# Vertical take-off survey drone with a fixed wing

**Who and why**
Our field crews map quarries, pipelines and farmland far from any runway. They need an electric aircraft that rises from a clearing, surveys on a wing and lands where it started. We build and repair our own field equipment, so crews must be able to change damaged parts.

**Volume and cost**
- 40 aircraft a year
- Aim: €12,000 each in parts and labour, without camera

**Work**
- Payload up to 5 kg, looking straight down
- 3 hours in the air with our 0.4 kg mapping camera
- Camera: body 74 × 100 × 42 mm, lens 58 mm across and 34 mm long, four M3 threads on 50 × 60 mm, 12 V supply
- Power at 44.4 V nominal, to suit our chargers

**Size and mass**
- Under 25 kg at take-off with full payload, to stay in the small unmanned class
- Span up to 3.8 m
- No stowed piece longer than 1.8 m, the length of our load bays
- Rigged by two people in 15 minutes with hand tools

**Loads and surroundings**
- 3.5 g pull-up at full payload
- Touchdown at 1 m/s on one foot
- Firm ground with grass up to 100 mm high
- −10 to 40 °C, strong sun and dust; no flying in rain

**Who makes it**
Our workshop and its regular suppliers cover machining, casting, welding, sheet metal, woodworking, composite lay-up, plastics moulding and forming, industrial printing, rubber work, finishing and electronics assembly.

---

## What three hours in the air demands

I start from a take-off mass of 19.3 kg with 5 kg aboard, or 14.7 kg with the camera. Both are estimates until the first aircraft is weighed. Hovering for the whole survey is impossible. With the camera, four 508 mm discs need at least 1.2 kW (144 N × 8.5 m/s induced velocity), and 1,200 Wh lasts under an hour even with perfect rotors. A wing must carry the survey.

| Choice | Alternative | Why it loses |
|---|---|---|
| Four fixed lift rotors and a pusher | Tilt the front rotors | At 7,200 rpm their 178 mm pitch advances only 21 m/s, so little thrust is left in cruise. The pusher's 254 mm pitch at 7,500 rpm advances 32 m/s. Its motor, controller and propeller weigh 0.44 kg |
| Formed plastic skins over foam and carbon | Laminated shells | Six large shells per aircraft make 240 lay-ups a year. Forming needs a tool for each, then minutes per shell, which serves the €12,000 aim |
| Wings, booms and tail that come off | One-piece wing | 3.4 m does not fit a 1.8 m bay |

## Lifting 19.3 kg

Each lift rotor gives an estimated 78 N. Four give 312 N against 189 N of weight, or 1.6 times. A 200 rpm/V motor makes 0.048 N·m/A, so its 40 A limit gives 1.9 N·m. Hover at full payload needs about 1.13 N·m against 1.2 rated. That 6% rests on an estimate: a bench run at 40 °C must confirm it, or the motors must grow.

The rotors hang under the booms, so their wake does not strike the tubes. The price is tips only about 140 mm above the ground. There they can cut legs, so the autopilot keeps all motors locked until the crew, standing clear, frees them by radio. The crew locks them again before anyone walks up. Each axis leans 6° outward. One pod design serves all four corners; its tooth seats in a notch of the saddle and sets the lean.

The rotors stand 431 mm ahead of and behind the boom's middle. A 25/23 mm carbon tube sees 78 N × 357 mm where the two 20 × 3 mm joining strips begin: 64 MPa. At the front bolt the strips see 81 MPa (78 N × 416 mm over 400 mm³).

The payload plate sits 20 mm behind the rotors' midpoint, so 5 kg moves the balance only about 5 mm. The battery sits forward to balance tail and pusher.

## A wing that unplugs

Each wing slides 210 mm onto a 25/21 mm carbon joiner. Two latches pull it home, and a 6 mm pin sets its incidence. If a rear lift rotor pulls alone, 78 N × 439 mm over the 110 mm between joiner and pin puts 311 N on the pin.

A 3.5 g pull-up needs 663 N. The fuselage carries about a tenth, so each wing lifts 300 N, acting 790 mm out. At the root this is 198 N·m, or 257 MPa in the joiner. Beyond the joiner, two 12 × 2 mm carbon caps about 29 mm apart take over at about 200 MPa. Plywood webs and ribs hold them apart. Poured foam backs the 0.5 mm skins, which would otherwise buckle easily, most of all when warm from the sun.

Each boom hangs on two M5 bolts; two pegs place it before its connector meets. The tail sits on two M4 bolts.

## Steering

Ailerons move ±20° and the V tail's surfaces ±25°. At 30 m/s a full aileron needs about 0.19 N·m (551 Pa × 0.027 m² × 0.042 m × 0.3). The servos are rated at 0.5 and stall at 1.1 N·m. Arms and horns are both 17 mm, so the ratio is 1:1. The surfaces turn on 4 mm carbon rods in polymer bushes.

The tail's 10° dihedral turns only 17% of its force into yaw. Turns therefore rely on the ailerons, with the fins for stability.

## Battery, legs and landing

The 4.8 kg pack lifts out through the top hatch. It stands on a tray between two plywood rails. An aluminium beam passes through both rails and carries the legs, so a landing presses on deep wood instead of thin shell.

Each leg is a 34 × 4 mm spring leaf that reaches 78 mm beyond the beam. It yields near 580 N at the foot (500 MPa × 91 mm³ / 78 mm), eight times its resting load. But 19.3 kg at 1 m/s bring 9.7 J, and the leaf takes up only about 2.6 J before it yields (580 N × 9 mm / 2). It must become both longer and wider, to give at least 33 mm at that load (2 × 9.7 J / 580 N). Its size is to be worked out; that costs mass and rotor clearance.

## How the pieces are made

At 40 a year, moulds for nylon parts do not repay themselves. Printed parts can join hollow forms, bosses and ducts in one piece, provided every hollow has an opening for powder. Flat frames need only a cutting file.

| Pieces | Material | Process |
|---|---|---|
| Hull halves, wing skins | ABS | Vacuum-formed, routed |
| Seam and nose strips | ABS | Vacuum-formed, trimmed |
| Hatches, rims, nose cap, tail ring, fairings, pods, saddles, tail, control surfaces, winglets, ventral fin, cradle, servo frames and lids, joiner noses, small liners and bezels, heavily loaded ribs | PA12 | Powder-printed |
| Bulkheads, other ribs, spar webs and doublers, rear spars, rails, longerons, stops, shelf | Plywood | Laser-cut |
| Battery tray, payload plate | Phenolic laminate | Routed |
| Legs; leg beam | 7075-T6 | Laser-cut and bent; milled |
| Motor plates, firewall, hub plates | 6061-T6 | Laser-cut |
| Hardpoints, tail sleeves, pitot bush | 6061-T6 | Turned |
| Incidence pins; link bushes | Stainless steel; brass | Turned |
| Tail shoe; battery pads | EPDM; foam | Laser-cut |
| Wing cores | Polyurethane foam | Poured in place |
| Power board | FR4 | Etched, assembled |

Carbon tubes, strips and rods are bought to length. Motors, controllers, propellers, servos, latches, connectors, battery and avionics are also bought.

## Leads that survive rigging

Hover at full payload draws about 75 A, and all motors at their limits draw 195 A. The main plug is rated at 110 A, with 250 A peaks. Floating connectors at wing root and boom carry power and signals. Slack in the wing duct and boom tubes lets each wing connector and lift drive be drawn out. A backup supply keeps controls and radio alive if the main supply fails.

## Building and servicing it

The battery bay is bonded first, then the frame, upper shell, cradle, wing tubes and lower shell. Wings, booms and tail are built separately. Most avionics hang under the cradle with screws and sockets facing down, so each unit comes out through the belly hatch once the payload plate is off.

## Check against the brief

| Target | Verdict |
|---|---|
| 40 a year | Not shown: 240 large shells suit forming tools without injection moulds, but the workshop's hours are to be added up |
| €12,000 | Not costed, to be priced before release; formed shells, laser-cut frames and one common pod serve it |
| 5 kg payload | At rest, met with its centre within 6 mm of the plate's each way: four isolators hold 60 N against 49 N, and the most loaded sees 14.5 N of its 15 N. Missed at 3.5 g, where they see 172 N: heavy payloads need isolators rated for 60 N each (one sees 56 N with the centre 10 mm off each way), too stiff for the light camera. To swap them, crews need upper screws within reach; today's face up under the closed hull. To be tested |
| 3 h with camera | To be tested; estimate 200 min |
| Camera fit, 12 V | Met: plate drilled 50 × 60 mm for M3, 58 mm lens over a 72 mm opening, 10 W with its computer on a 36 W supply |
| 44.4 V | Met: 12 cells of 3.7 V |
| Under 25 kg | Met on the 19.3 kg estimate; to be weighed |
| Span 3.8 m | Met: 3.40 m |
| Stowed 1.8 m | Met: wing about 1.58 m, fuselage 1.55 m |
| Rigging in 15 min | To be tested: four latches, six bolts |
| Crews change damaged parts | Met for wings, booms, tail, legs and avionics; missed for the bonded fuselage with its rear foot, which needs the workshop. Question to the buyer: would a spare fuselage for each crew do? |
| 3.5 g pull-up | To be tested by proof load; the isolators miss it |
| 1 m/s on one foot | Missed: the leaf yields after about 2.6 of 9.7 J. To be tested with the new legs |
| 100 mm grass | Met at rest with the pusher parked level: it clears about 203 mm (axis at 229 mm, less 26 mm of blade), and the lift rotors 140 mm. Upright it would clear only 13 mm, so its controller parks it by the motor's sensor whenever it stops. To be checked again with the new legs: if both give 33 mm in a hard landing, the nose dips about the rear foot, and the front rotors keep about 100 mm (140 less 40). If only one does, the front outer tip on its side drops about 91 mm (33 × 867 / 324, and 3 more as the nose dips) and keeps 49 mm, so they must also stand taller or wider apart |
| Heat, cold, sun, dust | To be tested, as is endurance at −10 °C, where the pack holds less; the lens opening and the cooling slots let dust in and need a window and filters |

These weak spots stay open:

- My 12.4 kg budget with battery and camera is overrun by about 2.3 kg; savings must be found, or the buyer asked.
- With 5 kg aboard, endurance falls to an estimated 135 minutes.
- At that mass, 20 m/s needs a lift coefficient of 1.1, so heavy loads must fly faster.
- Payloads above about 2 litres need a bulged belly hatch, not drawn yet; the buyer must say how large they get.

Next steps. The model below has neither the new legs nor the stiffer isolators with screws within reach, and all five steps hold up its release:

1. Try the radio lock without blades, then the pusher's parking with its propeller on.
2. Size the legs, then drop-test all three feet.
3. Choose the stiffer isolators, try the swap, and pull all four together to 172 N, 10 mm off centre each way.
4. Get the buyer's answers on the fuselage, mass and payload size.
5. Bench-run a lift motor, price an aircraft and add up the hours.

design.py (build123d, millimetres) builds the pieces and their assembly, and ends with product, the parts list, where each made piece names the folder of its shop programs. Its other words: joins: how the copies of a body hold; cables: drawn only; order: each copy with the way it comes from, and how far; show: about six seconds of the product at work; carries: the load of its use; yearly: how many are made in a year; spec: the ratings, loads, sizes and flows of such a product; tools: tool points with their payload; balances: it walks, flies, swims or balances. Part 1 of 5:

FILE: design.py
"""Fixed-wing VTOL survey drone: four underslung lift rotors, a pusher, ailerons and a V tail.

x runs out along the left wing, y aft from the nose, z up from the ground.
"""
import functools
import itertools
import math

from build123d import *


# ---------------------------------------------------------------- stock and fits
GLUE = 0.15  # bond line on shells and frames
BOND = 2 * GLUE  # a printed bore is this much wider than what is bonded into it
SEAM = 0.08  # each formed edge stands this far from its parting plane
PLY = 3  # frames, ribs and webs
SLOT = PLY + 0.25
CLEAR = {2: 2.2, 3: 3.4, 4: 4.5, 5: 5.5}  # screw holes
INSERT = {3: 4, 4: 6, 5: 8}  # length of the heat-set insert for each thread
INSERT_HEAD = 1  # the inserts that a metal sleeve is clamped onto have a head this thick and two threads wide
PILOT = {2.2: 1.7, 2.9: 2.3}  # holes for thread-forming screws

# ---------------------------------------------------------------- fuselage
SEAM_Z = 222  # the upper and lower shell meet here
HULL = [  # station, half width, keel, crown
    (0, 6, 205, 217), (8, 18, 196, 229), (25, 32, 185, 246), (55, 49, 171, 267), (120, 76, 147, 299), (220, 98, 131, 324),
    (340, 108, 125, 337), (460, 106, 128, 339), (600, 94, 140, 328), (750, 77, 158, 311), (900, 60, 174, 294),
    (1100, 42, 189, 274), (1250, 34, 196, 264), (1400, 32, 197, 262)]
HULL_FULLNESS = 2.2  # 2 would be an ellipse
HULL_FROM, HULL_TO = 25, 1400  # the formed shells end at a nose cap and a tail ring
HULL_WALL = 1.0
SPIGOT = 14  # of the nose cap and the tail ring
PITOT_Z, PITOT_OUT, PITOT_D = 211, 82, 5
PITOT_CONE = (11, 7, 32)  # root, tip and length
PITOT_SHANK = (8, 12)  # diameter and length
TOP_HATCH = [(44, 152), (77, 205), (77, 443)]  # corners of the left half
BELLY_HATCH = [(80, 468), (80, 620), (56, 725)]  # the payload and each unit of the avionics pass through it
HATCH_CORNER, HATCH_GAP, RIM_IN, RIM_OUT, RIM_WALL = 25, 0.4, 7, 7, 1.8
RIM_FROM_SEAM = {1: 55, -1: 34}  # the top and the belly rim end this far from the seam, where the wall grows steep
RIM_LIP = [(213, 286), (417, 302)]  # the top rim's long inner edges turn down, and stiffen the opening in a landing: station and underside at each end
TOP_SCREWS, THUMB_HEAD = (166, 430), (10, 5)  # stations; diameter and height
RETAINER, RETAINER_SINK = (7, 0.8), 2.6  # keeps a thumb screw in the hatch, and lies in a recess of the rim
HATCH_TAB, HATCH_TAB_SIZE = (43, 398), (16, 10, 3)  # a finger grip: x and station; length, width and height
BELLY_SCREWS = (475, 718)
BAY_VENTS, BAY_VENT_D = [(146, 208), (207, 203)], 5  # station and height
STOP_BUTTON, SAFETY_BUTTON = (866, 255, 16), (835, 234, 8)  # station, height, thread
SERVICE_PANEL, TAIL_VENT = (956, 250, 44, 24, 16), (1293, 238, 26, 18, 14)  # station, height, length, depth, neck
PUCK_Y, PUCK_D, PUCK_HEIGHT, PUCK_STUD = 935, 50, 17, 12
BULKHEADS = [135, 456, 735, 1000, 1238, 1340]  # front faces; the last two carry the pylon and the ventral fin
RING_DEPTHS = {2: 9, 3: 9, 4: 13, 5: 9}  # of the open bulkheads, at crown and keel
LONGERON_WIDTH = 10
SEAM_STRIP, SEAM_SPAN = (24, 1), (45, 1384)  # laps each shell by 12 from within: width and wall; from and to
SHELF, RECEIVER_X, RADIO_X = (742, 826), -22, 18  # within a hand's reach of the belly hatch
GROMMETS, GROMMET_LIP = [(14, 11, 17), (8, 5.5, 10.5)], 1.5  # hole, bore and lip for a pair of power leads and for a signal lead
GROMMET_Z, TAIL_HOLE = (264.5, 272.5), 16  # heights of the two kinds; the hole under the tail socket
COOLER_Y, COOLER, COOLER_WALLS = 820, (84, 44, 9), (5, 1.6)  # the recess in the belly for the pusher's controller; its rim and ceiling

# battery bay and legs
RAIL_X, RAIL_DEPTH, RAIL_WAIST = 69, (158, 226), 100  # the side walls of the bay: middle; underside and top, and their length, at the legs
RAIL_ENDS, RAIL_TAB = [(186, 216), (162, 192)], 20  # underside and top at the first and the second bulkhead; height of the tab in each
TRAY_Z, TRAY = 184, (2 * RAIL_X - PLY - 0.2, 200, 2)  # underside and size
TAB = 14  # length of the tabs of tray and stops in the rails
BATTERY, BATTERY_Y = (124, 200, 96), 312  # 12 cells, 27 Ah
PAD, PAD_SPREAD, LOOP = (118, 66, 2), 128, (25, 1.2, 18)  # two pads, and between them a lifting loop: width, thickness, rise of its handle
STRAPS, STRAP = (246, 378), (20, 1.5)  # stations; width and thickness
STOP_HEIGHT, STOP_PLAY, STOP_LEAN = 28, 1, 8  # a plate at each end of the battery, which leans outward to guide it in
BACKUP, BACKUP_STRAP = (60, 30, 18), (12, 1.2)  # the flight controls' own supply, strapped to the front stop; width and thickness of its strap
BACKUP_PLUG, BACKUP_PLUG_X = (14, 7, 9), 18
MAIN_PLUG, MAIN_BODY, MAIN_HOLES, MAIN_POLES = (0, 304), (34, 17), 44, 16  # x and z on the second bulkhead, section, screws, poles
MAIN_CUPS = (7.5, 12, 14.5)  # the socket's solder cups point down: diameter, distance behind its mouth, reach under its middle
LEG_Y, LEG_THICK, LEG_WIDTH, LEG_TOE = 292, 4, 34, 16
LEG_KNEE, LEG_RADIUS, LEG_ANGLE, LEG_SHIN = 105, 32, 80, 144
LEG_FROM, LEG_SCREWS, BEAM = 10, (22, 58), (170, 34, 6)
LEG_TOP = TRAY_Z - BEAM[2]
LEG_WINDOW = (87, 100, 102.5)  # inner edge, and the outer one ahead of and behind the leg, which lifts 3 in a hard landing

# avionics cradle
CRADLE_X, CRADLE_WEB, CRADLE_Z, CRADLE_BAR = 52, 3, 290, (4, 7)  # inner face and thickness of its sides; underside and section of its bars
COLLAR, COLLAR_WALL, CRADLE_ARCH = (9, 6), 3, 272  # round each wing tube: width and overhang inboard; the sides' lower edge over the wing leads
CRADLE_FOOT = (8, 2, (267, 283))  # its sides run on to the third bulkhead and are bonded to it: width, thickness, underside and top there
UNIT_Z, BOSS_D, LUG = 286, 8, (7, 1.5)  # the units hang on bosses at this height, sockets downward; diameter and thickness of their lugs
BOARD, BOARD_Y, BOARD_HOLES = (100, 82, 2), 591, (60, 72)
BOARD_MAIN, MAIN_HOLE, WIRE_HOLE = (MAIN_POLES / 2, -31), 5.2, 4.5  # pads and holes for the 8 AWG battery leads; holes for the sockets
BRANCH_X, BRANCH_SPREAD, BRANCH_PUSHER = 44, 12, 36  # the sockets of the five controllers' leads
BRANCH, BRANCH_POLES, BRANCH_MATED = (15.5, 8.1, 8), 7.2, 24  # XT60: body, pitch, height with its plug
BOARD_SOCKETS = {"autopilot": (-17, 36), "servos": (18, 36), "payload": (42, 35)}
PAYLOAD, PAYLOAD_Y, PAYLOAD_BAYS = (136, 154, 3), 558, ((76, 18), (84, 22))  # width and depth of the bays in its ends and its sides
DAMPERS, DAMPER_Z, DAMPER_SEAT = (122, 140), 252, (16, 8, 4)  # spacing, top; length, height and floor of their seats
DAMPER_BAR, DAMPER_HEIGHT, DAMPER_ROPE = (8, 20, 4), 16, 1.6
CAMERA, CAMERA_HOLES, LENS, LENS_WINDOW = (74, 100, 42), (50, 60), (58, 34), 72
SWITCH, SWITCH_Y, SWITCH_TERMINAL = (44, 32, 28), 499, (10, 9)  # diameter and height of its four screw terminals
REGULATOR, REGULATOR_X, REGULATOR_Y, REGULATOR_LUGS = (15, 36, 24), -42, 494, 24  # beside the switch
AUTOPILOT, AUTOPILOT_Y, AUTOPILOT_SCREWS = (94, 44, 31), 671, 24  # two screws at each side, this far apart
COMPUTER, COMPUTER_Y = (70, 32, 18), 712
RECEIVER, RADIO, AIRSPEED = (40, 56, 14), (30, 58, 13), (26, 20, 10)
CONTROLLER, CONTROLLER_FINS, CONTROLLER_LUGS, SPACER = (26, 60, 13), 5, 35, (6, 3)
CONTROLLER_SOCKET = 4.1  # height of the XT60 in its end

# ---------------------------------------------------------------- wing
ROOT_X, TIP_X, ROOT_GAP = 130, 1560, 0.4
ROOT_FACE = ROOT_X + 0.1  # the latches draw the root rib onto the fairing's two pads here
WING = [(ROOT_X, 436, 716, 260, 0.13), (TIP_X, 523, 674, 275, 0.125)]  # x, leading edge, trailing edge, chord line, thickness ratio
WING_CAMBER, SKIN, TRAILING = 0.03, 0.5, 1.3
CORE_TO, CORE_GRAMS = 1536, 175  # rigid foam of 40 kg/m3 fills each wing as far as the winglet's spigot, and backs both skins all over
DUCT, SERVO_DUCT = (40, 11), 7  # left in the foam by silicone mandrels: from the root to the boom, and on to the servo
FAIRING = [  # x, leading edge, trailing edge, chord line, thickness
    (56, 400, 748, 267, 65), (70, 406, 738, 265, 56), (82, 412, 730, 263, 49), (94, 420, 724, 261.5, 43), (106, 429, 720, 260.5, 39),
    (118, 434, 717, 260, 37), (ROOT_X - ROOT_GAP, 436, 716, 260, 36.4)]
WINGLET = [  # x, z, lean from upright, leading edge, trailing edge, thickness ratio
    (TIP_X + GLUE, 275, 0, 523, 674, 0.125), (1586, 274, 0, 524, 673, 0.12), (1611, 275, 10, 526, 673, 0.115), (1631, 283, 36, 532, 672, 0.105),
    (1644, 301, 61, 545, 672, 0.095), (1653, 325, 69, 561, 674, 0.09), (1667, 364, 70, 586, 680, 0.085), (1681, 403, 70, 613, 688, 0.085),
    (1692, 432, 70, 636, 695, 0.085), (1697, 446, 70, 655, 700, 0.085), (1700, 456, 70, 682, 706, 0.11)]
WINGLET_SPIGOT = 24
SPAR_Y, SPAR_FROM, SPAR_TO, CAP = 555, 136, 1532, (12, 2)
DOUBLER = 4  # one on each face of the web from the root to the joiner's end: each cap is bonded 11 wide there
RIBS = [680, 909, 1236, 1400]  # inboard faces
ROOT_RIB, SLEEVE_RIB, DAM = 56, 30, 1.2  # widths; the walls that keep the foam out of the printed ribs
SLEEVE_RIB_X, SLEEVE_RIB_Y = 329, (513, 564)  # at the joiner's end
BOOM_RIB, BOOM_RIB_TO = [(419, (510, 565)), (431, (565, 634)), (445, (634, 672))], 469  # inboard face and stations of its block for the sleeve, its well for the connector and its tail; outboard face
SLEEVE_KEY, BOOM_KEY = (SLEEVE_RIB_X, 10, 0), (444, 30, 7)  # these ribs' keys in the web: middle, width, rise over the mean line
NOSE_STRIP, NOSE_SHARE = 0.5, 0.045  # laps each skin by 9 to 17 within the leading edge: wall, and its depth as a share of the chord
JOINER_Y, JOINER_Z, JOINER = 530, 269.5, (25, 21, 680)  # outside, bore, length
JOINER_NOSE = (17, 10, 12)  # tip diameter, length, spigot
SLEEVE = (27, 25.1, 315)  # runs on to the boom rib, and carries the rotors' pitching moment to the root
PIN_Y, PIN_Z, PIN, PIN_TUBE = 640, 267, (6, 60), (8, 6.1, 258)
PIN_SLOT = (8, 6.2)  # along the chord, so that only the joiner places the wing fore and aft
LATCHES = [(502, 281), (667, 269.5)]  # station and height of the seat
LATCH_SEAT, LATCH_SCREWS, KEEPER_SCREWS = (-21, 54, 21), (27, 47), (-15, 4)
LATCH_PILOT = 9.5  # depth of their screws' holes
CONNECTOR_Y, CONNECTOR_Z, BOOM_CONNECTOR_Z = 596, 268, 256.5
D_FLANGE, D_HOLES, D_BODY, D_SHELL, D_POWER = (53, 12.5, 1), 47, (40, 10.5, 4), 5.9, (-15, -8.5, 8.5, 15)  # D connector 9W4, shell size B
D_GAP = 6.7  # between the flanges of a mated pair, which leaves the shells 0.8 short of home
D_FLOAT, D_BUSH = 0.5, (5, 0.5)  # the screws clamp two bushes, on which a connector floats this far each way; their collars
D_CUP, D_TAIL, D_SIGNAL_TAIL, D_ANGLED = 4.6, 15.5, 9, 11  # solder cups: diameter, reach behind the flange's face, and both legs of angled ones
D_WAY = 16  # the opening under the wing runs this far inboard, so that the angled socket comes out with its leads
HARDPOINTS = [(523, 250, 283.8, 45), (660, 258, 272.5, 25)]  # station, foot, top, bolt length
HARDPOINT_D, HARDPOINT_BORE, HARDPOINT_FLANGE = 12, 6.5, (16, 4)
BOOM_PEGS, BOOM_PEG = [(541, 0), (640, 2)], (7, 12, 3)  # they alone place the boom: station and play along the chord; diameter, height and taper
BOOM_PLAY = 0.8  # all round the hardpoints' flanges and the washers
BOOM_WASHER = (15, 5.3, 1.2)  # ISO 7093 M5: it bears on the rib as well as on the hardpoint

# ---------------------------------------------------------------- control surfaces
AILERON_FROM, AILERON_DROOP, AILERON_TRAVEL = 914, 7, 20
AILERON_CHORD, AILERON_HORN_X = 42, 1222
RUDDER_FROM, RUDDER_TO, RUDDER_CHORD, RUDDER_HORN_X, RUDDER_TRAVEL = 56, 365, 34, 104, 25
HINGE_ROD, HINGE_BUSH, HINGE_PLAY, DOWEL = 4, (5.5, 4), 0.3, (4, 14)
HINGE_FIT, AILERON_ROD, RUDDER_ROD = 0.03, 728, 334  # the rods are dry pins in reamed bores: clearance and lengths
AILERON_ENDS, RUDDER_ENDS = (5, 8), (15, 5)  # the end walls that bear on them: far from and at the middle hinge; inner and outer
RUDDER_GAP, RUDDER_KNUCKLE = 1.5, (5, 8.4)  # at each end; one knuckle places it: distance from the inner end, and diameter
ROD_SCREW = (14, 7)  # the aileron rod's set screw: outboard of the last bush and under the hinge line
SKIN_CUT, REAR_SPAR = 4.8, 8  # ahead of the hinge
ARM, ARM_THICK, LINK = 17, 3, 56  # servo arm and horn, pushrod between centres
SERVO, SERVO_NOSE = (32, 30, 10), 5
SERVO_LUGS = [(-13, 19), (-13, -19), (-41, 0)]  # from the arm
SERVO_WAY = (625, 273)  # station and height at which the aileron servo's lead leaves the boom rib
LID = (-46, 9, 46)  # from, to, width
LINK_EYE, LINK_BUSH = 3.6, (3.57, 3.3, 5.5, 0.7)  # journal and flange, each diameter and length
ROD_END, PUSHROD_D = (9, 17), 3  # the socket's floor and mouth from the eye

# ---------------------------------------------------------------- tail
TAIL_MID, TAIL_TIP = 24, 380  # the tail is printed in three lengths
TAIL = [(TAIL_MID, 1192, 1398, 286, 0.10), (TAIL_TIP, 1323, 1430, 349, 0.11)]
TAIL_FIN = [(-33, 1368, 1408, 4), (-16, 1340, 1424, 6), (0, 1316, 1434, 7), (14, 1324, 1436, 7), (130, 1410, 1446, 4)]  # height, leading edge, trailing edge, thickness
FIN_LEAN, FIN_SCREWS, FIN_SEAT = 5, (1346, 1383), 4
TAIL_BOLTS, TAIL_BOLT_Z, PYLON_TOP = (1228, 1320), 293, 274
TAIL_WASHER = (12, 4.3, 1)  # ISO 7093 M4
TAIL_SLEEVE = 8  # takes each bolt's pull from its washer to the head of its insert
TAIL_PLUG_Y, TAIL_PLUG = 1286, (8, 16, 7)
TAIL_KEY, TAIL_KEY_SIZE, FIN_WALL = (7, 1245), (5, 3), 1  # a peg off the centre line, so that the tail goes on one way only
TAIL_SPAR, TAIL_RIBS = (8, 6, 6, 300), (132, 215, 292)  # outside, bore, from and to in x
PYLON = [(244, 1120, 1396, 52), (258, 1150, 1394, 44), (268, 1178, 1390, 39), (276, 1190, 1387, 37), (286, 1196, 1384, 36)]  # z, leading edge, trailing edge, thickness
KEEL = [(6, 1326, 1396, 15), (57, 1301, 1389, 16), (106, 1268, 1380, 17), (150, 1229, 1372, 19), (176, 1195, 1370, 24), (208, 1120, 1385, 42)]
KEEL_PEGS, PEG_D = (1250, 1320), 9
LAND = 8  # pylon and ventral fin are solid from wall to wall for this far beyond each peg and its bulkhead, and are bonded there
KEEL_WEB, KEEL_LAND_Z = 2, 189  # a web runs down the ventral fin from each peg; underside of its lands
ESCAPE_D, ESCAPE_Y, ESCAPE_Z = 7, 1331, 70  # the powder leaves its rear cell through the land and through the web

# ---------------------------------------------------------------- booms and rotors
BOOM_X, BOOM_Y, ROTOR_ARM = 457, 538, 431  # the rotors stand this far ahead of and behind the middle of the boom
POD_Z, BOOM_RISE, CANT = 211, 4, 6
POD = [  # along the tube from the motor, half width, underside, top
    (-80, 3, -3, 2), (-76, 12, -10, 8), (-65, 23, -17, 15), (-42, 34, -23, 21), (-10, 39, -26, 24), (20, 37, -25, 23), (50, 28, -21, 19.5),
    (75, 19, -16, 16), (100, 14.6, -14.3, 14.3), (130, 14, -14, 14), (190, 14, -14, 14), (255, 14, -14, 14)]
POD_WALL, BOOM_TUBE, TUBE_FROM, TUBE_LENGTHS = 1.4, (25, 23), 62, (335, 280)  # outside and bore; front and rear
POD_TOOTH, POD_GILLS = (10, 7), (-58, 16, 4, 8)  # width and length; station, length, width and pitch of the air outlets under the nose
SADDLE = [  # station, half width, underside, top, height of the widest place, fullness
    (360, 14, 214.6, 242.8, 228.7, 2), (395, 14.2, 216.9, 245.6, 231.2, 2), (425, 15.5, 218.5, 251, 234.7, 2), (445, 17.7, 219.3, 259, 238, 2.3),
    (464, 20, 219.8, 267, 239, 2.9), (490, 20, 220, 275, 239, 2.8), (540, 20, 220, 279, 239, 2.6), (620, 20, 219.5, 279, 239, 2.6), (660, 20, 217.8, 279, 238, 2.7),
    (679, 19.8, 216.8, 272, 238, 3), (698, 17, 215.8, 255, 234, 2.4), (716, 14, 214.6, 242.8, 228.7, 2)]
SADDLE_WALL, SADDLE_ROOM, SADDLE_POCKET = 1.8, (24.6, 532, 626), (672, 690)  # width, from and to; from and to behind the rear bolt
SADDLE_TUNNEL, SADDLE_INLET = (18, 224, 237), (562, 56, 10)  # width, floor and roof under the front bolt; station, length and width of the air inlet
STRIP, STRIP_X, STRIP_Y, STRIP_Z = (3, 215, 20), 15.4, 464, 230  # two carbon strips lap both tubes and pass both bolts: middle, front end, underside
LIFT_MOTOR, PUSHER_MOTOR = (66, 34, 12), (48, 47, 25)  # diameter, length and stack
MOTOR_TOOTH, MOTOR_COIL, MOTOR_RING = 0.14, 0.26, 2.5  # widths of a tooth and of its coil, as shares of the radius; wall of the bell behind the magnets
MOTOR_PCD, HUB_PCD, HUB_PILOT, HUB, HUB_PLATE = 30, 18, 6, (28, 9), (26, 2)
MOTOR_PLATE, MOTOR_EARS, MOTOR_SINK = 4, (34, 76), 9
ROTOR_D, ROTOR_PITCH, ROTOR_CHORD = 508, 178, 54
ROTOR_ANGLES = (8, 1, -5, 3)  # as parked: front left, rear left, front right, rear right
PUSHER_D, PUSHER_PITCH, PUSHER_CHORD, PUSHER_Z = 432, 254, 42, 229
TAIL_RING, FIREWALL, FIREWALL_PCD = 4, (64, 3), 55
AIR_SLOTS = (17.5, 15, 8)  # in the firewall and the pusher's base, for its leads and the fuselage's cooling air: radius, length, width
LEAD_BUSH = (0.8, 9)  # lines the lowest of them: wall and length


# ================================================================ places and features
X, Y, Z = Vector(1, 0, 0), Vector(0, 1, 0), Vector(0, 0, 1)
CUT, KEEP = Mode.SUBTRACT, Mode.INTERSECT
HERE, OVER = Location(), Rot(180, 0, 0)


def facing(point, way, x_dir=None):
    return Plane(point, x_dir=x_dir, z_dir=way).location


def flipped(v):
    return Vector(-v.X, v.Y, v.Z)


def across(place, symmetric="x"):
    """The same place on the right side, for a piece that is symmetric (or mirrored) along its own x, y or z."""
    p = Plane(place)
    return facing(flipped(p.origin), flipped(p.z_dir) * (-1 if symmetric == "z" else 1), flipped(p.x_dir) * (-1 if symmetric == "x" else 1))


def both(*places, symmetric="x"):
    return [*places, *(across(p, symmetric) for p in places)]


def spot(place, x=0.0, y=0.0, z=0.0):
    return (place * Pos(x, y, z)).position


def corners(size):
    return [(a * size[0] / 2, b * size[1] / 2) for a in (1, -1) for b in (1, -1)]


def ring_of(pcd, count, start=45):
    return [Rot(0, 0, start + 360 * k / count) * Pos(pcd / 2, 0, 0) for k in range(count)]


def about(middle, size):
    return middle - size / 2, middle + size / 2


def steps(a, b, count, bias=1.0):
    return [a + (b - a) * (k / count) ** bias for k in range(count + 1)]


def eased(a, b, count):
    """Stations that crowd toward both ends, which keeps a long loft fair there."""
    return [a + (b - a) * (f - 0.8 * math.sin(math.tau * f) / math.tau) for f in steps(0, 1, count)]


def block(xs, ys, zs, at=HERE, mode=Mode.ADD):
    with Locations(at * Pos(xs[0], ys[0], zs[0])):
        Box(xs[1] - xs[0], ys[1] - ys[0], zs[1] - zs[0], align=Align.MIN, mode=mode)


def pad(xs, ys, zs, corner, at=HERE, mode=Mode.ADD):
    with BuildSketch(at * Pos(sum(xs) / 2, sum(ys) / 2, zs[0]), mode=Mode.PRIVATE) as plan:
        RectangleRounded(xs[1] - xs[0], ys[1] - ys[0], corner)
    extrude(plan.sketch, zs[1] - zs[0], mode=mode)


def post(at, d, zs, mode=Mode.ADD):
    with Locations(at * Pos(0, 0, sum(zs) / 2)):
        Cylinder(d / 2, zs[1] - zs[0], mode=mode)


def bore(at, d, zs):
    post(at, d, zs, CUT)


def lead_in(at, d, size=0.5):
    """A chamfer at the mouth of a bore that runs down the place's z."""
    with Locations(at * Pos(0, 0, -size / 2)):
        Cone(d / 2 - size / 2, d / 2 + 1.5 * size, 2 * size, mode=CUT)


def insert_hole(at, thread, beyond=3, chamfered=True):
    bore(at, thread + 1, (-INSERT[thread] - beyond, 3))
    if chamfered:
        lead_in(at, thread + 1, 0.3)


def headed_insert_hole(at, thread, beyond):
    bore(at, 2 * thread + BOND, (-INSERT_HEAD, 3))
    insert_hole(at * Pos(0, 0, -INSERT_HEAD), thread, beyond)


def turned(profile):
    """A piece revolved about z from its (radius, z) corners."""
    with BuildPart() as p:
        with BuildSketch(Plane.XZ):
            Polygon(*profile, align=None)
        revolve(axis=Axis.Z)
    return p.part


def other_hand(part):
    with BuildPart() as p:
        add(part.mirror(Plane.YZ))
    return p.part


# ================================================================ outer forms
def between(rows, at):
    """The row at a station, on smooth curves through the given rows that never overshoot them."""
    k = min(max(sum(r[0] <= at for r in rows) - 1, 0), len(rows) - 2)
    h, out = rows[k + 1][0] - rows[k][0], []
    t = (at - rows[k][0]) / h
    for c in range(1, len(rows[0])):
        rates = [(b[c] - a[c]) / (b[0] - a[0]) for a, b in zip(rows, rows[1:])]
        slopes = [rates[0], *(2 * p * q / (p + q) if p * q > 0 else 0 for p, q in zip(rates, rates[1:])), rates[-1]]
        out.append((1 + 2 * t) * (1 - t) ** 2 * rows[k][c] + t * (1 - t) ** 2 * h * slopes[k] + t * t * (3 - 2 * t) * rows[k + 1][c] + t * t * (t - 1) * h * slopes[k + 1])
    return out


def curve(points, ways=None):
    return Edge.make_spline([Vector(p) for p in points], ways, parameters=list(range(len(points))), scale=False)


def line(a, b):
    return Edge.make_line(a, b)


def oval_arc(rows, y, side, inset=0.0, mid=None, full=2.0):
    """The upper (1) or lower (-1) half of a streamlined body's section at station y, from left to right, `inset` under the surface."""
    def surface(row, y, turn):
        half, low, high, *own = row
        z, n = own or ((low + high) / 2 if mid is None else min(max(mid, low + 0.3 * (high - low)), high - 0.3 * (high - low)), full)
        c, s = math.cos(math.radians(turn)), math.sin(math.radians(turn))
        r = (abs(c) ** n + abs(s) ** n) ** (-1 / n)
        return Vector(half * r * c, y, z + (high - z if s > 0 else z - low) * r * s)
    here, next_row, points = between(rows, y), between(rows, y + 0.01), []
    for turn in steps(0, side * 180, 12):
        p = surface(here, y, turn)
        n = (surface(next_row, y + 0.01, turn) - p).cross(surface(here, y, turn + 0.01) - surface(here, y, turn - 0.01)).normalized()
        points.append(p - Vector(n.X, 0, n.Z if 0 < abs(turn) < 180 else 0) * (inset / (n.X ** 2 + n.Z ** 2)))
    return curve(points, [Z * (way * side * (p - q).length) for way, p, q in ((1, *points[:2]), (-1, *points[-2:]))])


def oval(rows, y, inset=0.0, **shape):
    return Wire([oval_arc(rows, y, side, inset, **shape) for side in (1, -1)])


def oval_body(rows, stations, inset=0.0, **shape):
    return Solid.make_loft([oval(rows, y, inset, **shape) for y in stations])


HULL_SHAPE = dict(mid=SEAM_Z, full=HULL_FULLNESS)
HULL_STATIONS = steps(HULL_FROM, HULL_TO, 26, 1.35)
INSIDE = HULL_WALL + GLUE  # what is bonded into the fuselage lies this far under its surface
UNDER_STRIP = INSIDE + SEAM_STRIP[1] + GLUE  # and this far along the seam


@functools.cache
def hull_body(inset=0.0):
    return oval_body(HULL, HULL_STATIONS, inset, **HULL_SHAPE)


@functools.cache
def hull_shell(side, outer=0.0, inner=HULL_WALL):
    sections = []
    for y in HULL_STATIONS:
        o, i = (oval_arc(HULL, y, side, inset, **HULL_SHAPE) for inset in (outer, inner))
        sections.append(Wire([o, line(o @ 1, i @ 1), i, line(i @ 0, o @ 0)]))
    return Solid.make_loft(sections)


@functools.cache
def on_hull(y, z=SEAM_Z, way=(1, 0, 0), inset=0.0):
    """The place where the hull lies `way` from its middle plane, with z out of the surface and x aft."""
    point, normal = max(hull_body(inset).find_intersection_points(Axis((0, y, z), way)), key=lambda hit: hit[0].dot(Vector(way)))
    return facing(point, normal, Y - normal * normal.Y)


def crown(y, side=1):
    return on_hull(y, way=(0, 0, side))


def hull_section(y, inset=INSIDE):
    """The inside of the fuselage at a station, laid flat: x across, y up."""
    return Plane.XZ.offset(-y).to_local_coords(hull_body(inset).intersect(Plane.XZ.offset(-y)).faces()[0])


def inner_width(y, inset=INSIDE):
    return on_hull(y, SEAM_Z + 0.5, inset=inset).position.X


def panel(rows, x):
    """Leading edge, trailing edge, chord line and thickness ratio of a straight-tapered panel at x."""
    a, b = rows
    f = (x - a[0]) / (b[0] - a[0])
    le, te, z = (a[i] + f * (b[i] - a[i]) for i in (1, 2, 3))
    return le, te, z, ((1 - f) * a[4] * (a[2] - a[1]) + f * b[4] * (b[2] - b[1])) / (te - le)


def foil_point(le, te, ratio, camber, u, side, inset=0.0, edge=TRAILING):
    """(y, z) on the upper (1) or lower (-1) side of a four-digit aerofoil at the share u of its chord, `inset` under the surface."""
    def surface(s):
        u = s * s
        half = 5 * ratio * (te - le) * (0.2969 * s - 0.126 * u - 0.3516 * u ** 2 + 0.2843 * u ** 3 - 0.1036 * u ** 4) + u * s * edge / 2
        return le + u * (te - le), 4 * camber * (te - le) * u * (1 - u) + side * half
    if u == 0:
        return le + inset, 0
    (y, z), (ya, za), (yb, zb) = (surface(math.sqrt(u) + d) for d in (0, -1e-4, 1e-4))
    run = math.hypot(yb - ya, zb - za)
    return (y + side * inset * (zb - za) / run if u < 1 else y), z - side * inset * (yb - ya) / run


FOIL = [f * f for f in steps(0, 1, 14)]


def foil(le, te, ratio, camber=0.0, inset=0.0, edge=TRAILING, to=1.0, at=Plane.XY):
    """A closed aerofoil, as far back as the share `to` of its chord, which lies along the plane's x."""
    points = [at.from_local_coords(foil_point(le, te, ratio, camber, u * to, side, inset, edge)) for side, us in ((1, FOIL[::-1]), (-1, FOIL[1:])) for u in us]
    return Wire([curve(points), line(points[-1], points[0])])


def foil_room(le, te, ratio, camber, wall, start, end, at=Plane.XY, edge=TRAILING):
    """The hollow of an aerofoil between two stations, `wall` under its surface."""
    def inner(y, side):
        (_, z), (_, ahead) = (foil_point(le, te, ratio, camber, (y - d - le) / (te - le), side, edge=edge) for d in (0, 0.1))
        return at.from_local_coords((y, z - side * wall * math.hypot(1, (z - ahead) / 0.1)))
    top, bottom = ([inner(y, side) for y in steps(start, end, 8, 1.6)] for side in (1, -1))
    return Wire([curve(top), line(top[-1], bottom[-1]), curve(bottom), line(bottom[0], top[0])])


def upright(x, z, lean=0):
    """The plane of a wing section at (x, z), leaning inboard at its top."""
    return Plane((x, 0, z), Y, (math.cos(math.radians(lean)), 0, math.sin(math.radians(lean))))


def level(z):
    """The plane of a fin section."""
    return Plane((0, 0, z), Y, Z)


def camber_of(rows):
    return WING_CAMBER if rows is WING else 0


def panel_body(rows, xs, inset=0.0, to=1.0):
    return Solid.make_loft([foil(le, te, ratio, camber_of(rows), inset, to=to, at=upright(x, z)) for x in xs for le, te, z, ratio in [panel(rows, x)]], True)


def panel_room(rows, xs, wall, nose, tail):
    """The hollow of a panel, from `nose` behind its leading edge to `tail` ahead of its trailing edge."""
    return Solid.make_loft([foil_room(le, te, ratio, camber_of(rows), wall, le + nose, te - tail, upright(x, z)) for x in xs for le, te, z, ratio in [panel(rows, x)]], True)


def skin_z(rows, x, y, side, inset=0.0):
    """The height of a panel's upper (1) or lower (-1) surface, or of its mean line (0)."""
    le, te, z, ratio = panel(rows, x)
    return z + foil_point(le, te, ratio, camber_of(rows), (y - le) / (te - le), side, inset)[1]


def fin_body(rows, count=8):
    return Solid.make_loft([foil(le, te, t / (te - le), edge=3, at=level(z)) for z in steps(rows[0][0], rows[-1][0], count) for le, te, t in [between(rows, z)]])


def fin_room(rows, wall, low, high, count=8):
    return Solid.make_loft([foil_room(le, te, t / (te - le), 0, wall, le + 5 * wall, te - 0.14 * (te - le), level(z), 3) for z in steps(low, high, count) for le, te, t in [between(rows, z)]])


# ================================================================ where things stand
UNDER_SKIN = SKIN + GLUE
DIHEDRAL = math.degrees(math.atan2(WING[1][3] - WING[0][3], TIP_X - ROOT_X))
SKIN_AT = Pos(ROOT_X, 0, WING[0][3]) * Rot(0, -DIHEDRAL, 0)  # the skins are formed lying level


def hinge_place(rows, chord, xs, x):
    """On a control surface's hinge line at x: x outboard along it, y aft, z up."""
    a, b = (Vector(s, y, skin_z(rows, s, y, 0)) for s in xs for y in [panel(rows, s)[1] - chord])
    along = (b - a).normalized()
    return facing(a + (b - a) * ((x - a.X) / (b.X - a.X)), along.cross(Y), along)


def along_hinge(place, x):
    """How far along that hinge line the station x lies."""
    return (x - place.position.X) / Plane(place).x_dir.X


def on_axis(place, distance=0.0):
    """The place of a round piece that lies along the place's x."""
    return place * Pos(distance, 0, 0) * Rot(0, 90, 0)


AILERON_AT = hinge_place(WING, AILERON_CHORD, (AILERON_FROM, TIP_X), AILERON_HORN_X)
RUDDER_AT = hinge_place(TAIL, RUDDER_CHORD, (RUDDER_FROM, RUDDER_TO), RUDDER_HORN_X)
DROOPED = Rot(-AILERON_DROOP, 0, 0)
CONTROLS = [(AILERON_AT, DROOPED, 1.5), (RUDDER_AT, HERE, 0)]  # hinge, deflection as parked, height of the servo over the hinge
AILERON_SERVO_AT, RUDDER_SERVO_AT = SERVOS_AT = [hinge * Pos(0, -LINK, rise) for hinge, _, rise in CONTROLS]
ARMS_AT = [servo * turn for servo, (_, turn, _) in zip(SERVOS_AT, CONTROLS)]
PIVOTS_AT = [place * Pos(0, 0, -ARM) for arm, (hinge, turn, _) in zip(ARMS_AT, CONTROLS) for place in (arm, hinge * turn)]  # arm, horn, arm, horn
EYES_AT = [facing(spot(a, LINK_BUSH[1] / 2), b.position - a.position, Plane(a).x_dir) for k, a in enumerate(PIVOTS_AT) for b in [PIVOTS_AT[k ^ 1]]]
SERVO_SEAT = -SERVO[2] / 2 - 1.2  # the lid's screws bear here

AILERON_SPAN = [along_hinge(AILERON_AT, x) for x in (AILERON_FROM, RIBS[2] + PLY / 2, TIP_X - 2)]  # inner end, middle hinge, outer end
RUDDER_SPAN = [along_hinge(RUDDER_AT, x) for x in (RUDDER_FROM, RUDDER_TO)]
AILERON_BUSHES = [AILERON_SPAN[0] - 1.4 - HINGE_BUSH[1], AILERON_SPAN[1] - HINGE_BUSH[1] / 2, AILERON_SPAN[2] + 2.2]
RUDDER_BUSHES = [RUDDER_SPAN[0] + RUDDER_KNUCKLE[0], RUDDER_SPAN[1] + RUDDER_GAP]
AILERON_ROD_AT, RUDDER_ROD_AT = on_axis(AILERON_AT, AILERON_BUSHES[0]), on_axis(RUDDER_AT, RUDDER_SPAN[0] - RUDDER_GAP + HINGE_PLAY)
ROD_SCREW_AT = AILERON_AT * Pos(AILERON_BUSHES[2] + ROD_SCREW[0], 0, -ROD_SCREW[1]) * OVER
REAR_SPAR_AT = AILERON_AT * Pos(0, -REAR_SPAR, 0) * Rot(90, 0, 0)


def cap_place(side):
    """A spar cap lies flat under its skin: x outboard along it, z toward the skin, the origin on its outer face."""
    a, b = (Vector(x, SPAR_Y, skin_z(WING, x, SPAR_Y, side, UNDER_SKIN + (0.45 if side > 0 else 0.15))) for x in (SPAR_FROM, SPAR_TO))
    middle = (SPAR_FROM + SPAR_TO) / 2
    chordwise = Vector(0, 2, skin_z(WING, middle, SPAR_Y + 1, side) - skin_z(WING, middle, SPAR_Y - 1, side))
    return facing(a, (b - a).cross(chordwise) * side, b - a)


CAPS_AT = {side: cap_place(side) for side in (1, -1)}


def cap_z(x, side, depth=0.0):
    p = Plane(CAPS_AT[side])
    return p.origin.Z + p.x_dir.Z / p.x_dir.X * (x - p.origin.X) - side * depth


def doubler_rise(y):
    """The caps tilt with the skins, and each doubler stands midway between them."""
    return sum(side * min(side * p.y_dir.Z / p.y_dir.Y * (edge - SPAR_Y) for edge in about(y, DOUBLER)) for side in (1, -1) for p in [Plane(CAPS_AT[side])]) / 2


def nose_line(x):
    """Where the nose strip ends and the ribs begin."""
    le, te, z, _ = panel(WING, x)
    return Vector(x, le + NOSE_SHARE * (te - le), z)


def duct_line(x):
    return Vector(x, CONNECTOR_Y, skin_z(WING, x, CONNECTOR_Y, 0))


CORE_FROM = ROOT_X + ROOT_RIB
NOSE_RUN = nose_line(CORE_TO - 1) - nose_line(CORE_FROM + 1)
NOSE_AT = facing(nose_line(CORE_FROM + 1), NOSE_RUN.cross(Z), NOSE_RUN)  # x outboard, z forward
DUCT_RUN = duct_line(BOOM_RIB[1][0]) - duct_line(CORE_FROM)
DUCT_AT = facing(duct_line(CORE_FROM), DUCT_RUN, Y)  # x aft, y up, z outboard
SERVO_WAY_ENDS = Vector(BOOM_RIB_TO, *SERVO_WAY), spot(AILERON_SERVO_AT, LID[0], 9, 0)
SPAR_PACK = SLOT + 2 * (DOUBLER + 0.1)  # the slot for the web with both doublers
DOUBLERS_Y = [SPAR_Y + side * ((PLY + DOUBLER) / 2 + 0.1) for side in (1, -1)]
DOUBLERS_AT = [facing((0, y + DOUBLER / 2, doubler_rise(y)), -Y, X) for y in DOUBLERS_Y]
JOINER_AT, PIN_AT = facing((ROOT_X, JOINER_Y, JOINER_Z), X), facing((ROOT_X, PIN_Y, PIN_Z), X)
LATCHES_AT = [Pos(ROOT_X, y, z) for y, z in LATCHES]
LATCH_SCREWS_AT = [at * Pos(x, 0, 0) for at in LATCHES_AT for x in LATCH_SCREWS]
KEEPER_SCREWS_AT = [at * Pos(KEEPER_SCREWS[0], side * KEEPER_SCREWS[1], 0) for at in LATCHES_AT for side in (1, -1)]
# a connector's origin is the front of its flange, and z points at its mate
HULL_D_AT = facing((ROOT_X - D_GAP / 2, CONNECTOR_Y, CONNECTOR_Z), X, Y)
ROOT_D_AT = facing((ROOT_X + D_GAP / 2, CONNECTOR_Y, CONNECTOR_Z), -X, -Y)
WING_D_AT = facing((BOOM_X, CONNECTOR_Y, BOOM_CONNECTOR_Z + D_GAP / 2), -Z, Y)
BOOM_D_AT = facing((BOOM_X, CONNECTOR_Y, BOOM_CONNECTOR_Z - D_GAP / 2), Z, -Y)
HARDPOINTS_AT = [Pos(BOOM_X, y, foot) for y, foot, _, _ in HARDPOINTS]
WASHERS_AT = [Pos(BOOM_X, y, top) for y, _, top, _ in HARDPOINTS]
BOOM_PEGS_AT = [Pos(BOOM_X, y, skin_z(WING, BOOM_X, y, -1)) for y, _ in BOOM_PEGS]
STRIPS_AT = [Pos(BOOM_X + side * STRIP_X, STRIP_Y + STRIP[1] / 2, STRIP_Z) for side in (1, -1)]

# pods: front left, rear left, front right, rear right; y runs from the motor along the tube
PODS_AT = [Pos(side * BOOM_X, BOOM_Y - end * ROTOR_ARM, POD_Z) * Rot(0, 0, 90 - 90 * end) * Rot(BOOM_RISE, 0, 0) * Rot(0, side * end * CANT, 0) for side in (1, -1) for end in (1, -1)]
DECK = Rot(-BOOM_RISE, 0, 0)  # the top of the motor plate, in its pod
TUBE = facing((0, 0, 0), Y)
DECKS_AT = [pod * DECK for pod in PODS_AT]
FIREWALL_AT = facing((0, HULL_TO + TAIL_RING, PUSHER_Z), Y, X)
# a motor's origin is its mounting face, and z points at its propeller
MOTORS_AT = [*(deck * Pos(0, 0, -MOTOR_PLATE) * OVER for deck in DECKS_AT), FIREWALL_AT * Pos(0, 0, FIREWALL[1])]
BELLS_AT = [motor * Rot(0, 0, angle) for motor, angle in zip(MOTORS_AT, (*ROTOR_ANGLES, 0))]  # the pusher parks level, clear of the grass
HUBS_AT = [bell * Pos(0, 0, size[1]) for bell, size in zip(BELLS_AT, [LIFT_MOTOR] * 4 + [PUSHER_MOTOR])]

FIN_AT = Pos(TAIL_TIP, 0, TAIL[1][3]) * Rot(0, FIN_LEAN, 0)
FIN_SCREWS_AT = [on_axis(FIN_AT * Pos(0, y, 0)) for y in FIN_SCREWS]
TAIL_SPAR_ENDS = [Vector(x, le + 0.3 * (te - le), z) for x in TAIL_SPAR[2:] for le, te, z, _ in [panel(TAIL, x)]]
TAIL_SPAR_AT = facing(TAIL_SPAR_ENDS[0], TAIL_SPAR_ENDS[1] - TAIL_SPAR_ENDS[0])
TAIL_SPAR_LENGTH = round((TAIL_SPAR_ENDS[1] - TAIL_SPAR_ENDS[0]).length)
TAIL_PLUG_AT = Pos(0, TAIL_PLUG_Y, PYLON_TOP)

PITOT_AT = facing((0, 0, PITOT_Z), -Y)
HATCH_SCREWS_AT = [crown(y, side) for side, ys in ((1, TOP_SCREWS), (-1, BELLY_SCREWS)) for y in ys]
FITTINGS_AT = [(on_hull(*STOP_BUTTON[:2]), STOP_BUTTON[2]), (on_hull(*SAFETY_BUTTON[:2]), SAFETY_BUTTON[2]), (crown(PUCK_Y), PUCK_STUD)]  # place and thread
SERVICE_AT, VENT_AT = on_hull(*SERVICE_PANEL[:2]), on_hull(*TAIL_VENT[:2])
SHELF_Z = SEAM_Z + PLY / 2 + 0.1
LEG_AT = Pos(0, LEG_Y, LEG_TOP - LEG_THICK)
SHIN = Pos(LEG_KNEE, 0, -LEG_RADIUS) * Rot(0, LEG_ANGLE, 0) * Pos(0, 0, LEG_RADIUS)  # where the leg's bend ends
BATTERY_Z = TRAY_Z + 0.1 + TRAY[2] + PAD[2]
TRAY_TABS = about(BATTERY_Y, TRAY[1] - TAB)
STOPS_AT = [Pos(0, BATTERY_Y + end * (BATTERY[1] / 2 + STOP_PLAY), BATTERY_Z - PAD[2]) * Rot(0, 0, 90 + 90 * end) * Rot(90 + STOP_LEAN, 0, 0) for end in (-1, 1)]  # y up the plate, z away from the battery
BACKUP_AT = STOPS_AT[0] * Pos(0, STOP_HEIGHT / 2, PLY)
BACKUP_PLUG_AT = BACKUP_AT * facing((BACKUP_PLUG_X, BACKUP[1] / 2, BACKUP[2] / 2), Y, X)
MAIN_PLUG_AT = facing((MAIN_PLUG[0], BULKHEADS[1], MAIN_PLUG[1]), -Y, X)
AIRSPEED_AT = facing((0, BULKHEADS[0] + PLY, 236), Y, X)
GROMMETS_AT = [both(*(on_hull(CONNECTOR_Y + dy, GROMMET_Z[0]) for dy in (-BRANCH_SPREAD, BRANCH_SPREAD))), both(on_hull(CONNECTOR_Y, GROMMET_Z[1]))]
# a unit's origin is the middle of its mounting face, and z points away from what it is screwed to
BOARD_AT, SWITCH_AT, REGULATOR_AT, AUTOPILOT_AT, COMPUTER_AT = UNITS_AT = [
    Pos(x, y, UNIT_Z) * Rot(0, 180, 0) for x, y in ((0, BOARD_Y), (0, SWITCH_Y), (REGULATOR_X, REGULATOR_Y), (0, AUTOPILOT_Y), (0, COMPUTER_Y))]
SWITCH_LUGS, COMPUTER_LUGS = ([(x, 0) for x in about(0, size[0] + LUG[0])] for size in (SWITCH, COMPUTER))
AUTOPILOT_LUGS = corners((AUTOPILOT[0] + LUG[0], AUTOPILOT_SCREWS))
REGULATOR_EARS = [(-(REGULATOR[0] + LUG[0]) / 2, y) for y in about(0, REGULATOR_LUGS)]
BOSSES_AT = [at * Pos(x, y, 0) for at, holes in zip(UNITS_AT, (corners(BOARD_HOLES), SWITCH_LUGS, REGULATOR_EARS, AUTOPILOT_LUGS, COMPUTER_LUGS)) for x, y in holes]
BRANCHES = [(0, BRANCH_PUSHER, 0), *((side * BRANCH_X, CONNECTOR_Y - BOARD_Y + end * BRANCH_SPREAD, end * 90) for side in (-1, 1) for end in (-1, 1))]  # on the board: x, y, way to plus
BRANCH_PADS = [[tuple(spot(Location((x, y, 0), angle), pole * BRANCH_POLES / 2))[:2] for pole in (1, -1)] for x, y, angle in BRANCHES]  # plus, minus
BRANCHES_AT = [BOARD_AT * Location((x, y, BOARD[2]), angle) for x, y, angle in BRANCHES]
DAMPERS_AT = [Pos(x, PAYLOAD_Y + y, DAMPER_Z - DAMPER_HEIGHT) for x, y in corners(DAMPERS)]
PAYLOAD_AT = Pos(0, PAYLOAD_Y, DAMPER_Z - DAMPER_HEIGHT - PAYLOAD[2])
RECEIVER_AT, RADIO_AT = (Pos(x, sum(SHELF) / 2, SHELF_Z + PLY + 0.1) for x in (RECEIVER_X, RADIO_X))
COOLER_AT = crown(COOLER_Y, -1) * Pos(0, 0, -COOLER[2]) * Rot(0, 0, 90)  # the ceiling of the recess, y forward
CONTROLLERS_AT = [*(deck * Pos(0, 0, SPACER[1]) for deck in DECKS_AT), COOLER_AT]
CONTROLLER_LUGS_AT = [at * Pos(x, 0, 0) for at in CONTROLLERS_AT for x in about(0, CONTROLLER_LUGS)]
CONTROLLER_END = facing((0, CONTROLLER[1] / 2, CONTROLLER_SOCKET), Y, X)  # the mouth of its socket


# ================================================================ fuselage
def hatch_plan(half, grow=0.0):
    with BuildSketch() as plan:
        Polygon(*half, *((-x, y) for x, y in half[::-1]), align=None)
        fillet(plan.vertices(), HATCH_CORNER)
        if grow:
            offset(amount=grow)
    return plan.sketch


def hull_holes(side):
    """The jig-drilled holes of the upper (1) or lower (-1) shell: place, with z out of the shell, and diameter."""
    if side < 0:
        return [*((at, BAY_VENT_D) for at in both(*(on_hull(*v) for v in BAY_VENTS))),
                *((facing(crown(y, -1).position, -Z), PEG_D + 0.5) for y in KEEL_PEGS)]
    tubes = [(JOINER_Y, JOINER_Z, JOINER[0]), (PIN_Y, PIN_Z, PIN_TUBE[0])]
    return [*((at, d + 0.5) for y, z, d in tubes for at in both(facing(on_hull(y, z).position, X))),
            *((at, size[0]) for places, size in zip(GROMMETS_AT, GROMMETS) for at in places),
            *((at, d + 0.5) for at, d in (*FITTINGS_AT, (SERVICE_AT, SERVICE_PANEL[4]), (VENT_AT, TAIL_VENT[4]))),
            *((facing(crown(y).position, Z), d) for y, d in (*((y, PEG_D + 0.5) for y in TAIL_BOLTS), (TAIL_PLUG_Y, TAIL_HOLE)))]


def belly_windows():
    """For both legs and for the pusher's controller."""
    (inner, *outer), ends = LEG_WINDOW, about(LEG_Y, LEG_WIDTH + 6)
    with BuildSketch() as plan:
        Polygon((inner, ends[0]), *zip(outer, ends), (inner, ends[1]), align=None)
        fillet(plan.vertices(), 3.5)
        mirror(about=Plane.YZ)
        with Locations((0, COOLER_Y)):
            RectangleRounded(COOLER[1] + 1, COOLER[0] + 1, 4.5)
    return plan.sketch

def hull_half(side, hatch):
    with BuildPart() as p:
        add(hull_shell(side))
        block((-150, 150), (0, 1500), about(SEAM_Z, 2 * SEAM), mode=CUT)
        extrude(hatch_plan(hatch, HATCH_GAP), 400, dir=Z, mode=CUT)
        if side < 0:
            extrude(belly_windows(), 400, dir=Z, mode=CUT)
        for at, d in hull_holes(side):
            bore(at, d, (-14, 14))
    return p.part


def make_upper_hull():
    return hull_half(1, TOP_HATCH)


def make_lower_hull():
    return hull_half(-1, BELLY_HATCH)


def hatch(side, half, screws):
    with BuildPart() as p:
        add(hull_shell(side))
        extrude(hatch_plan(half, -HATCH_GAP), 400, dir=Z, mode=KEEP)
        for y in screws:
            bore(crown(y, side), CLEAR[4], (-5, 5))
        if side < 0:
            bore(Pos(0, PAYLOAD_Y, 0), LENS_WINDOW, (0, SEAM_Z))
        else:
            point, normal = max(hull_body().find_intersection_points(Axis((*HATCH_TAB, SEAM_Z), Z)), key=lambda hit: hit[0].Z)
            length, width, height = HATCH_TAB_SIZE
            pad(about(0, length), about(0, width), (-0.7, height), 3, facing(point, normal, Y - normal * normal.Y))
    return p.part


def make_top_hatch():
    return hatch(1, TOP_HATCH, TOP_SCREWS)


def make_belly_hatch():
    return hatch(-1, BELLY_HATCH, BELLY_SCREWS)


def rim_lips():
    outside = TOP_HATCH[-1][0] - RIM_IN + RIM_WALL
    with BuildPart() as p:
        with BuildSketch(Plane.YZ.offset(outside)):
            Polygon(*RIM_LIP, *((y, 400) for y, _ in RIM_LIP[::-1]), align=None)
        extrude(amount=2 * RIM_WALL, dir=-X)
        mirror(about=Plane.YZ)
        add(hull_body(HULL_WALL + RIM_WALL / 2), mode=KEEP)
    return p.part


def hatch_rim(side, half, screws):
    """The ledge that a hatch lies on, with a tongue for each screw."""
    with BuildSketch() as plan:
        add(hatch_plan(half, RIM_OUT))
        add(hatch_plan(half, -RIM_IN), mode=CUT)
        with Locations(*((0, y) for y in screws)):
            RectangleRounded(26, 14, 6)
    with BuildPart() as p:
        add(hull_shell(side, HULL_WALL + 0.1, HULL_WALL + 0.1 + RIM_WALL))
        if side > 0:
            add(rim_lips())
        extrude(plan.sketch, 400, dir=Z, mode=KEEP)
        block((-150, 150), (0, 1500), about(SEAM_Z, 2 * RIM_FROM_SEAM[side]), mode=CUT)
        for y in screws:
            post(crown(y, side), 11, (-11 if side > 0 else -9, -2))
            insert_hole(crown(y, side), 4, 6, False)
            if side > 0:
                bore(crown(y), RETAINER[0] + 1, (-RETAINER_SINK, 0))
    return p.part


def make_top_rim():
    return hatch_rim(1, TOP_HATCH, TOP_SCREWS)


def make_belly_rim():
    return hatch_rim(-1, BELLY_HATCH, BELLY_SCREWS)


def make_nose_cap():
    end = HULL_FROM - GLUE
    with BuildPart() as p:
        add(oval_body(HULL, steps(0, end, 5, 1.5), **HULL_SHAPE))
        add(oval_body(HULL, steps(end - 2, end + SPIGOT, 2), INSIDE + 0.1, **HULL_SHAPE))
        add(oval_body(HULL, steps(PITOT_SHANK[1], end + SPIGOT + 1, 3), 3.2, **HULL_SHAPE), mode=CUT)
        bore(PITOT_AT, PITOT_SHANK[0] + BOND, (-HULL_FROM, 1))
        lead_in(PITOT_AT, PITOT_SHANK[0] + BOND, 0.3)
    return p.part


def pitot_bush_profile():
    (root, tip, length), (shank, depth), r = PITOT_CONE, PITOT_SHANK, PITOT_D / 2 + 0.05
    return [(r, -depth), (shank / 2 - 0.5, -depth), (shank / 2, 0.5 - depth), (shank / 2, 0), (root / 2, 0), (root / 2, 2), (tip / 2, length), (r, length)]


def make_pitot_bush():
    return turned(pitot_bush_profile())


def make_tail_ring():
    """Closes the fuselage and carries the firewall."""
    with BuildPart() as p:
        add(hull_body(INSIDE))
        block((-150, 150), (0, HULL_TO - SPIGOT), (0, 400), mode=CUT)
        extrude(p.faces().filter_by(Plane.XZ).sort_by(Axis.Y)[-1], 1, dir=Y)
        extrude(Face(oval(HULL, HULL_TO + GLUE, **HULL_SHAPE)), TAIL_RING - GLUE, dir=Y)
        bore(FIREWALL_AT, 46, (-30, 1))
        for at in ring_of(FIREWALL_PCD, 4):
            insert_hole(FIREWALL_AT * at, 3)
    return p.part


def air_slots():
    radius, length, width = AIR_SLOTS
    with BuildSketch() as slots:
        with PolarLocations(radius, 4):
            SlotOverall(length, width, rotation=90)
    return slots.sketch


def make_firewall():
    with BuildPart() as p:
        with BuildSketch():
            Circle(FIREWALL[0] / 2)
            Circle(6, mode=CUT)
            with Locations(*ring_of(FIREWALL_PCD, 4)):
                Circle(CLEAR[3] / 2, mode=CUT)
            with Locations(*ring_of(MOTOR_PCD, 4)):
                Circle(CLEAR[4] / 2, mode=CUT)
            add(air_slots(), mode=CUT)
        extrude(amount=FIREWALL[1])
    return p.part


def make_lead_bush():
    """Keeps the pusher's leads off the edges of the firewall and of the motor's base."""
    (radius, length, width), (wall, depth) = AIR_SLOTS, LEAD_BUSH
    with BuildPart() as p:
        for grow, (low, high), mode in ((wall, (-1, 0), Mode.ADD), (-0.1, (0, depth), Mode.ADD), (-0.1 - wall, (-1, depth), CUT)):
            with BuildSketch(Pos(0, radius, low)):
                SlotOverall(length + 2 * grow, width + 2 * grow)
            extrude(amount=high - low, mode=mode)
    return p.part


def bulkhead(k):
    y = BULKHEADS[k]
    narrow = min((y, y + PLY), key=inner_width)
    half, low, high = between(HULL, narrow)
    with BuildPart() as p:
        with BuildSketch():
            add(hull_section(narrow))
            with Locations((0, SEAM_Z)):  # room for the seam strips
                Rectangle(2 * half, SEAM_STRIP[0] + BOND, mode=CUT)
            add(hull_section(narrow, UNDER_STRIP))
            with Locations(*((side * inner_width(narrow), SEAM_Z) for side in (1, -1))):
                Rectangle(2 * LONGERON_WIDTH + 0.3, SLOT, mode=CUT)
            if k < 2:  # the ends of the battery bay
                with Locations(*((side * RAIL_X, sum(RAIL_ENDS[k]) / 2) for side in (1, -1))):
                    Rectangle(SLOT, RAIL_TAB + 0.25, mode=CUT)
                with Locations((0, low + 24)):
                    Ellipse(26, 13, mode=CUT)
            if k == 0:
                with Locations((0, 204), (0, 274)):
                    SlotOverall(76, 26, mode=CUT)
                with Locations((42, 238), (-42, 238)):
                    Circle(16, mode=CUT)
            elif k == 1:
                with Locations((0, 238)):
                    RectangleRounded(160, 92, 34, mode=CUT)
                with Locations(MAIN_PLUG):
                    RectangleRounded(MAIN_BODY[0] + 0.6, MAIN_BODY[1] + 0.6, 2, mode=CUT)
                    with GridLocations(MAIN_HOLES, 0, 2, 1):
                        Circle(CLEAR[3] / 2, mode=CUT)
                with Locations((-42, 302), (42, 302)):
                    Circle(10, mode=CUT)
            else:
                with Locations((0, (low + high) / 2)):
                    Ellipse(half - LONGERON_WIDTH - 7, (high - low) / 2 - RING_DEPTHS[k], mode=CUT)
        extrude(amount=PLY)
    return p.part


def make_bulkhead_a():
    return bulkhead(0)


def make_bulkhead_b():
    return bulkhead(1)


def make_bulkhead_c():
    return bulkhead(2)


def make_bulkhead_d():
    return bulkhead(3)


def make_bulkhead_e():
    return bulkhead(4)


def make_bulkhead_f():
    return bulkhead(5)


@functools.cache
def seam_strip():
    """Bonded on the longeron, it lines up the edges of both shells and laps each of them."""
    width, wall = SEAM_STRIP
    with BuildPart() as p:
        block((0, 150), SEAM_SPAN, about(SEAM_Z, width))
        add(hull_body(INSIDE), mode=KEEP)
        add(hull_body(INSIDE + wall), mode=CUT)
    return p.part
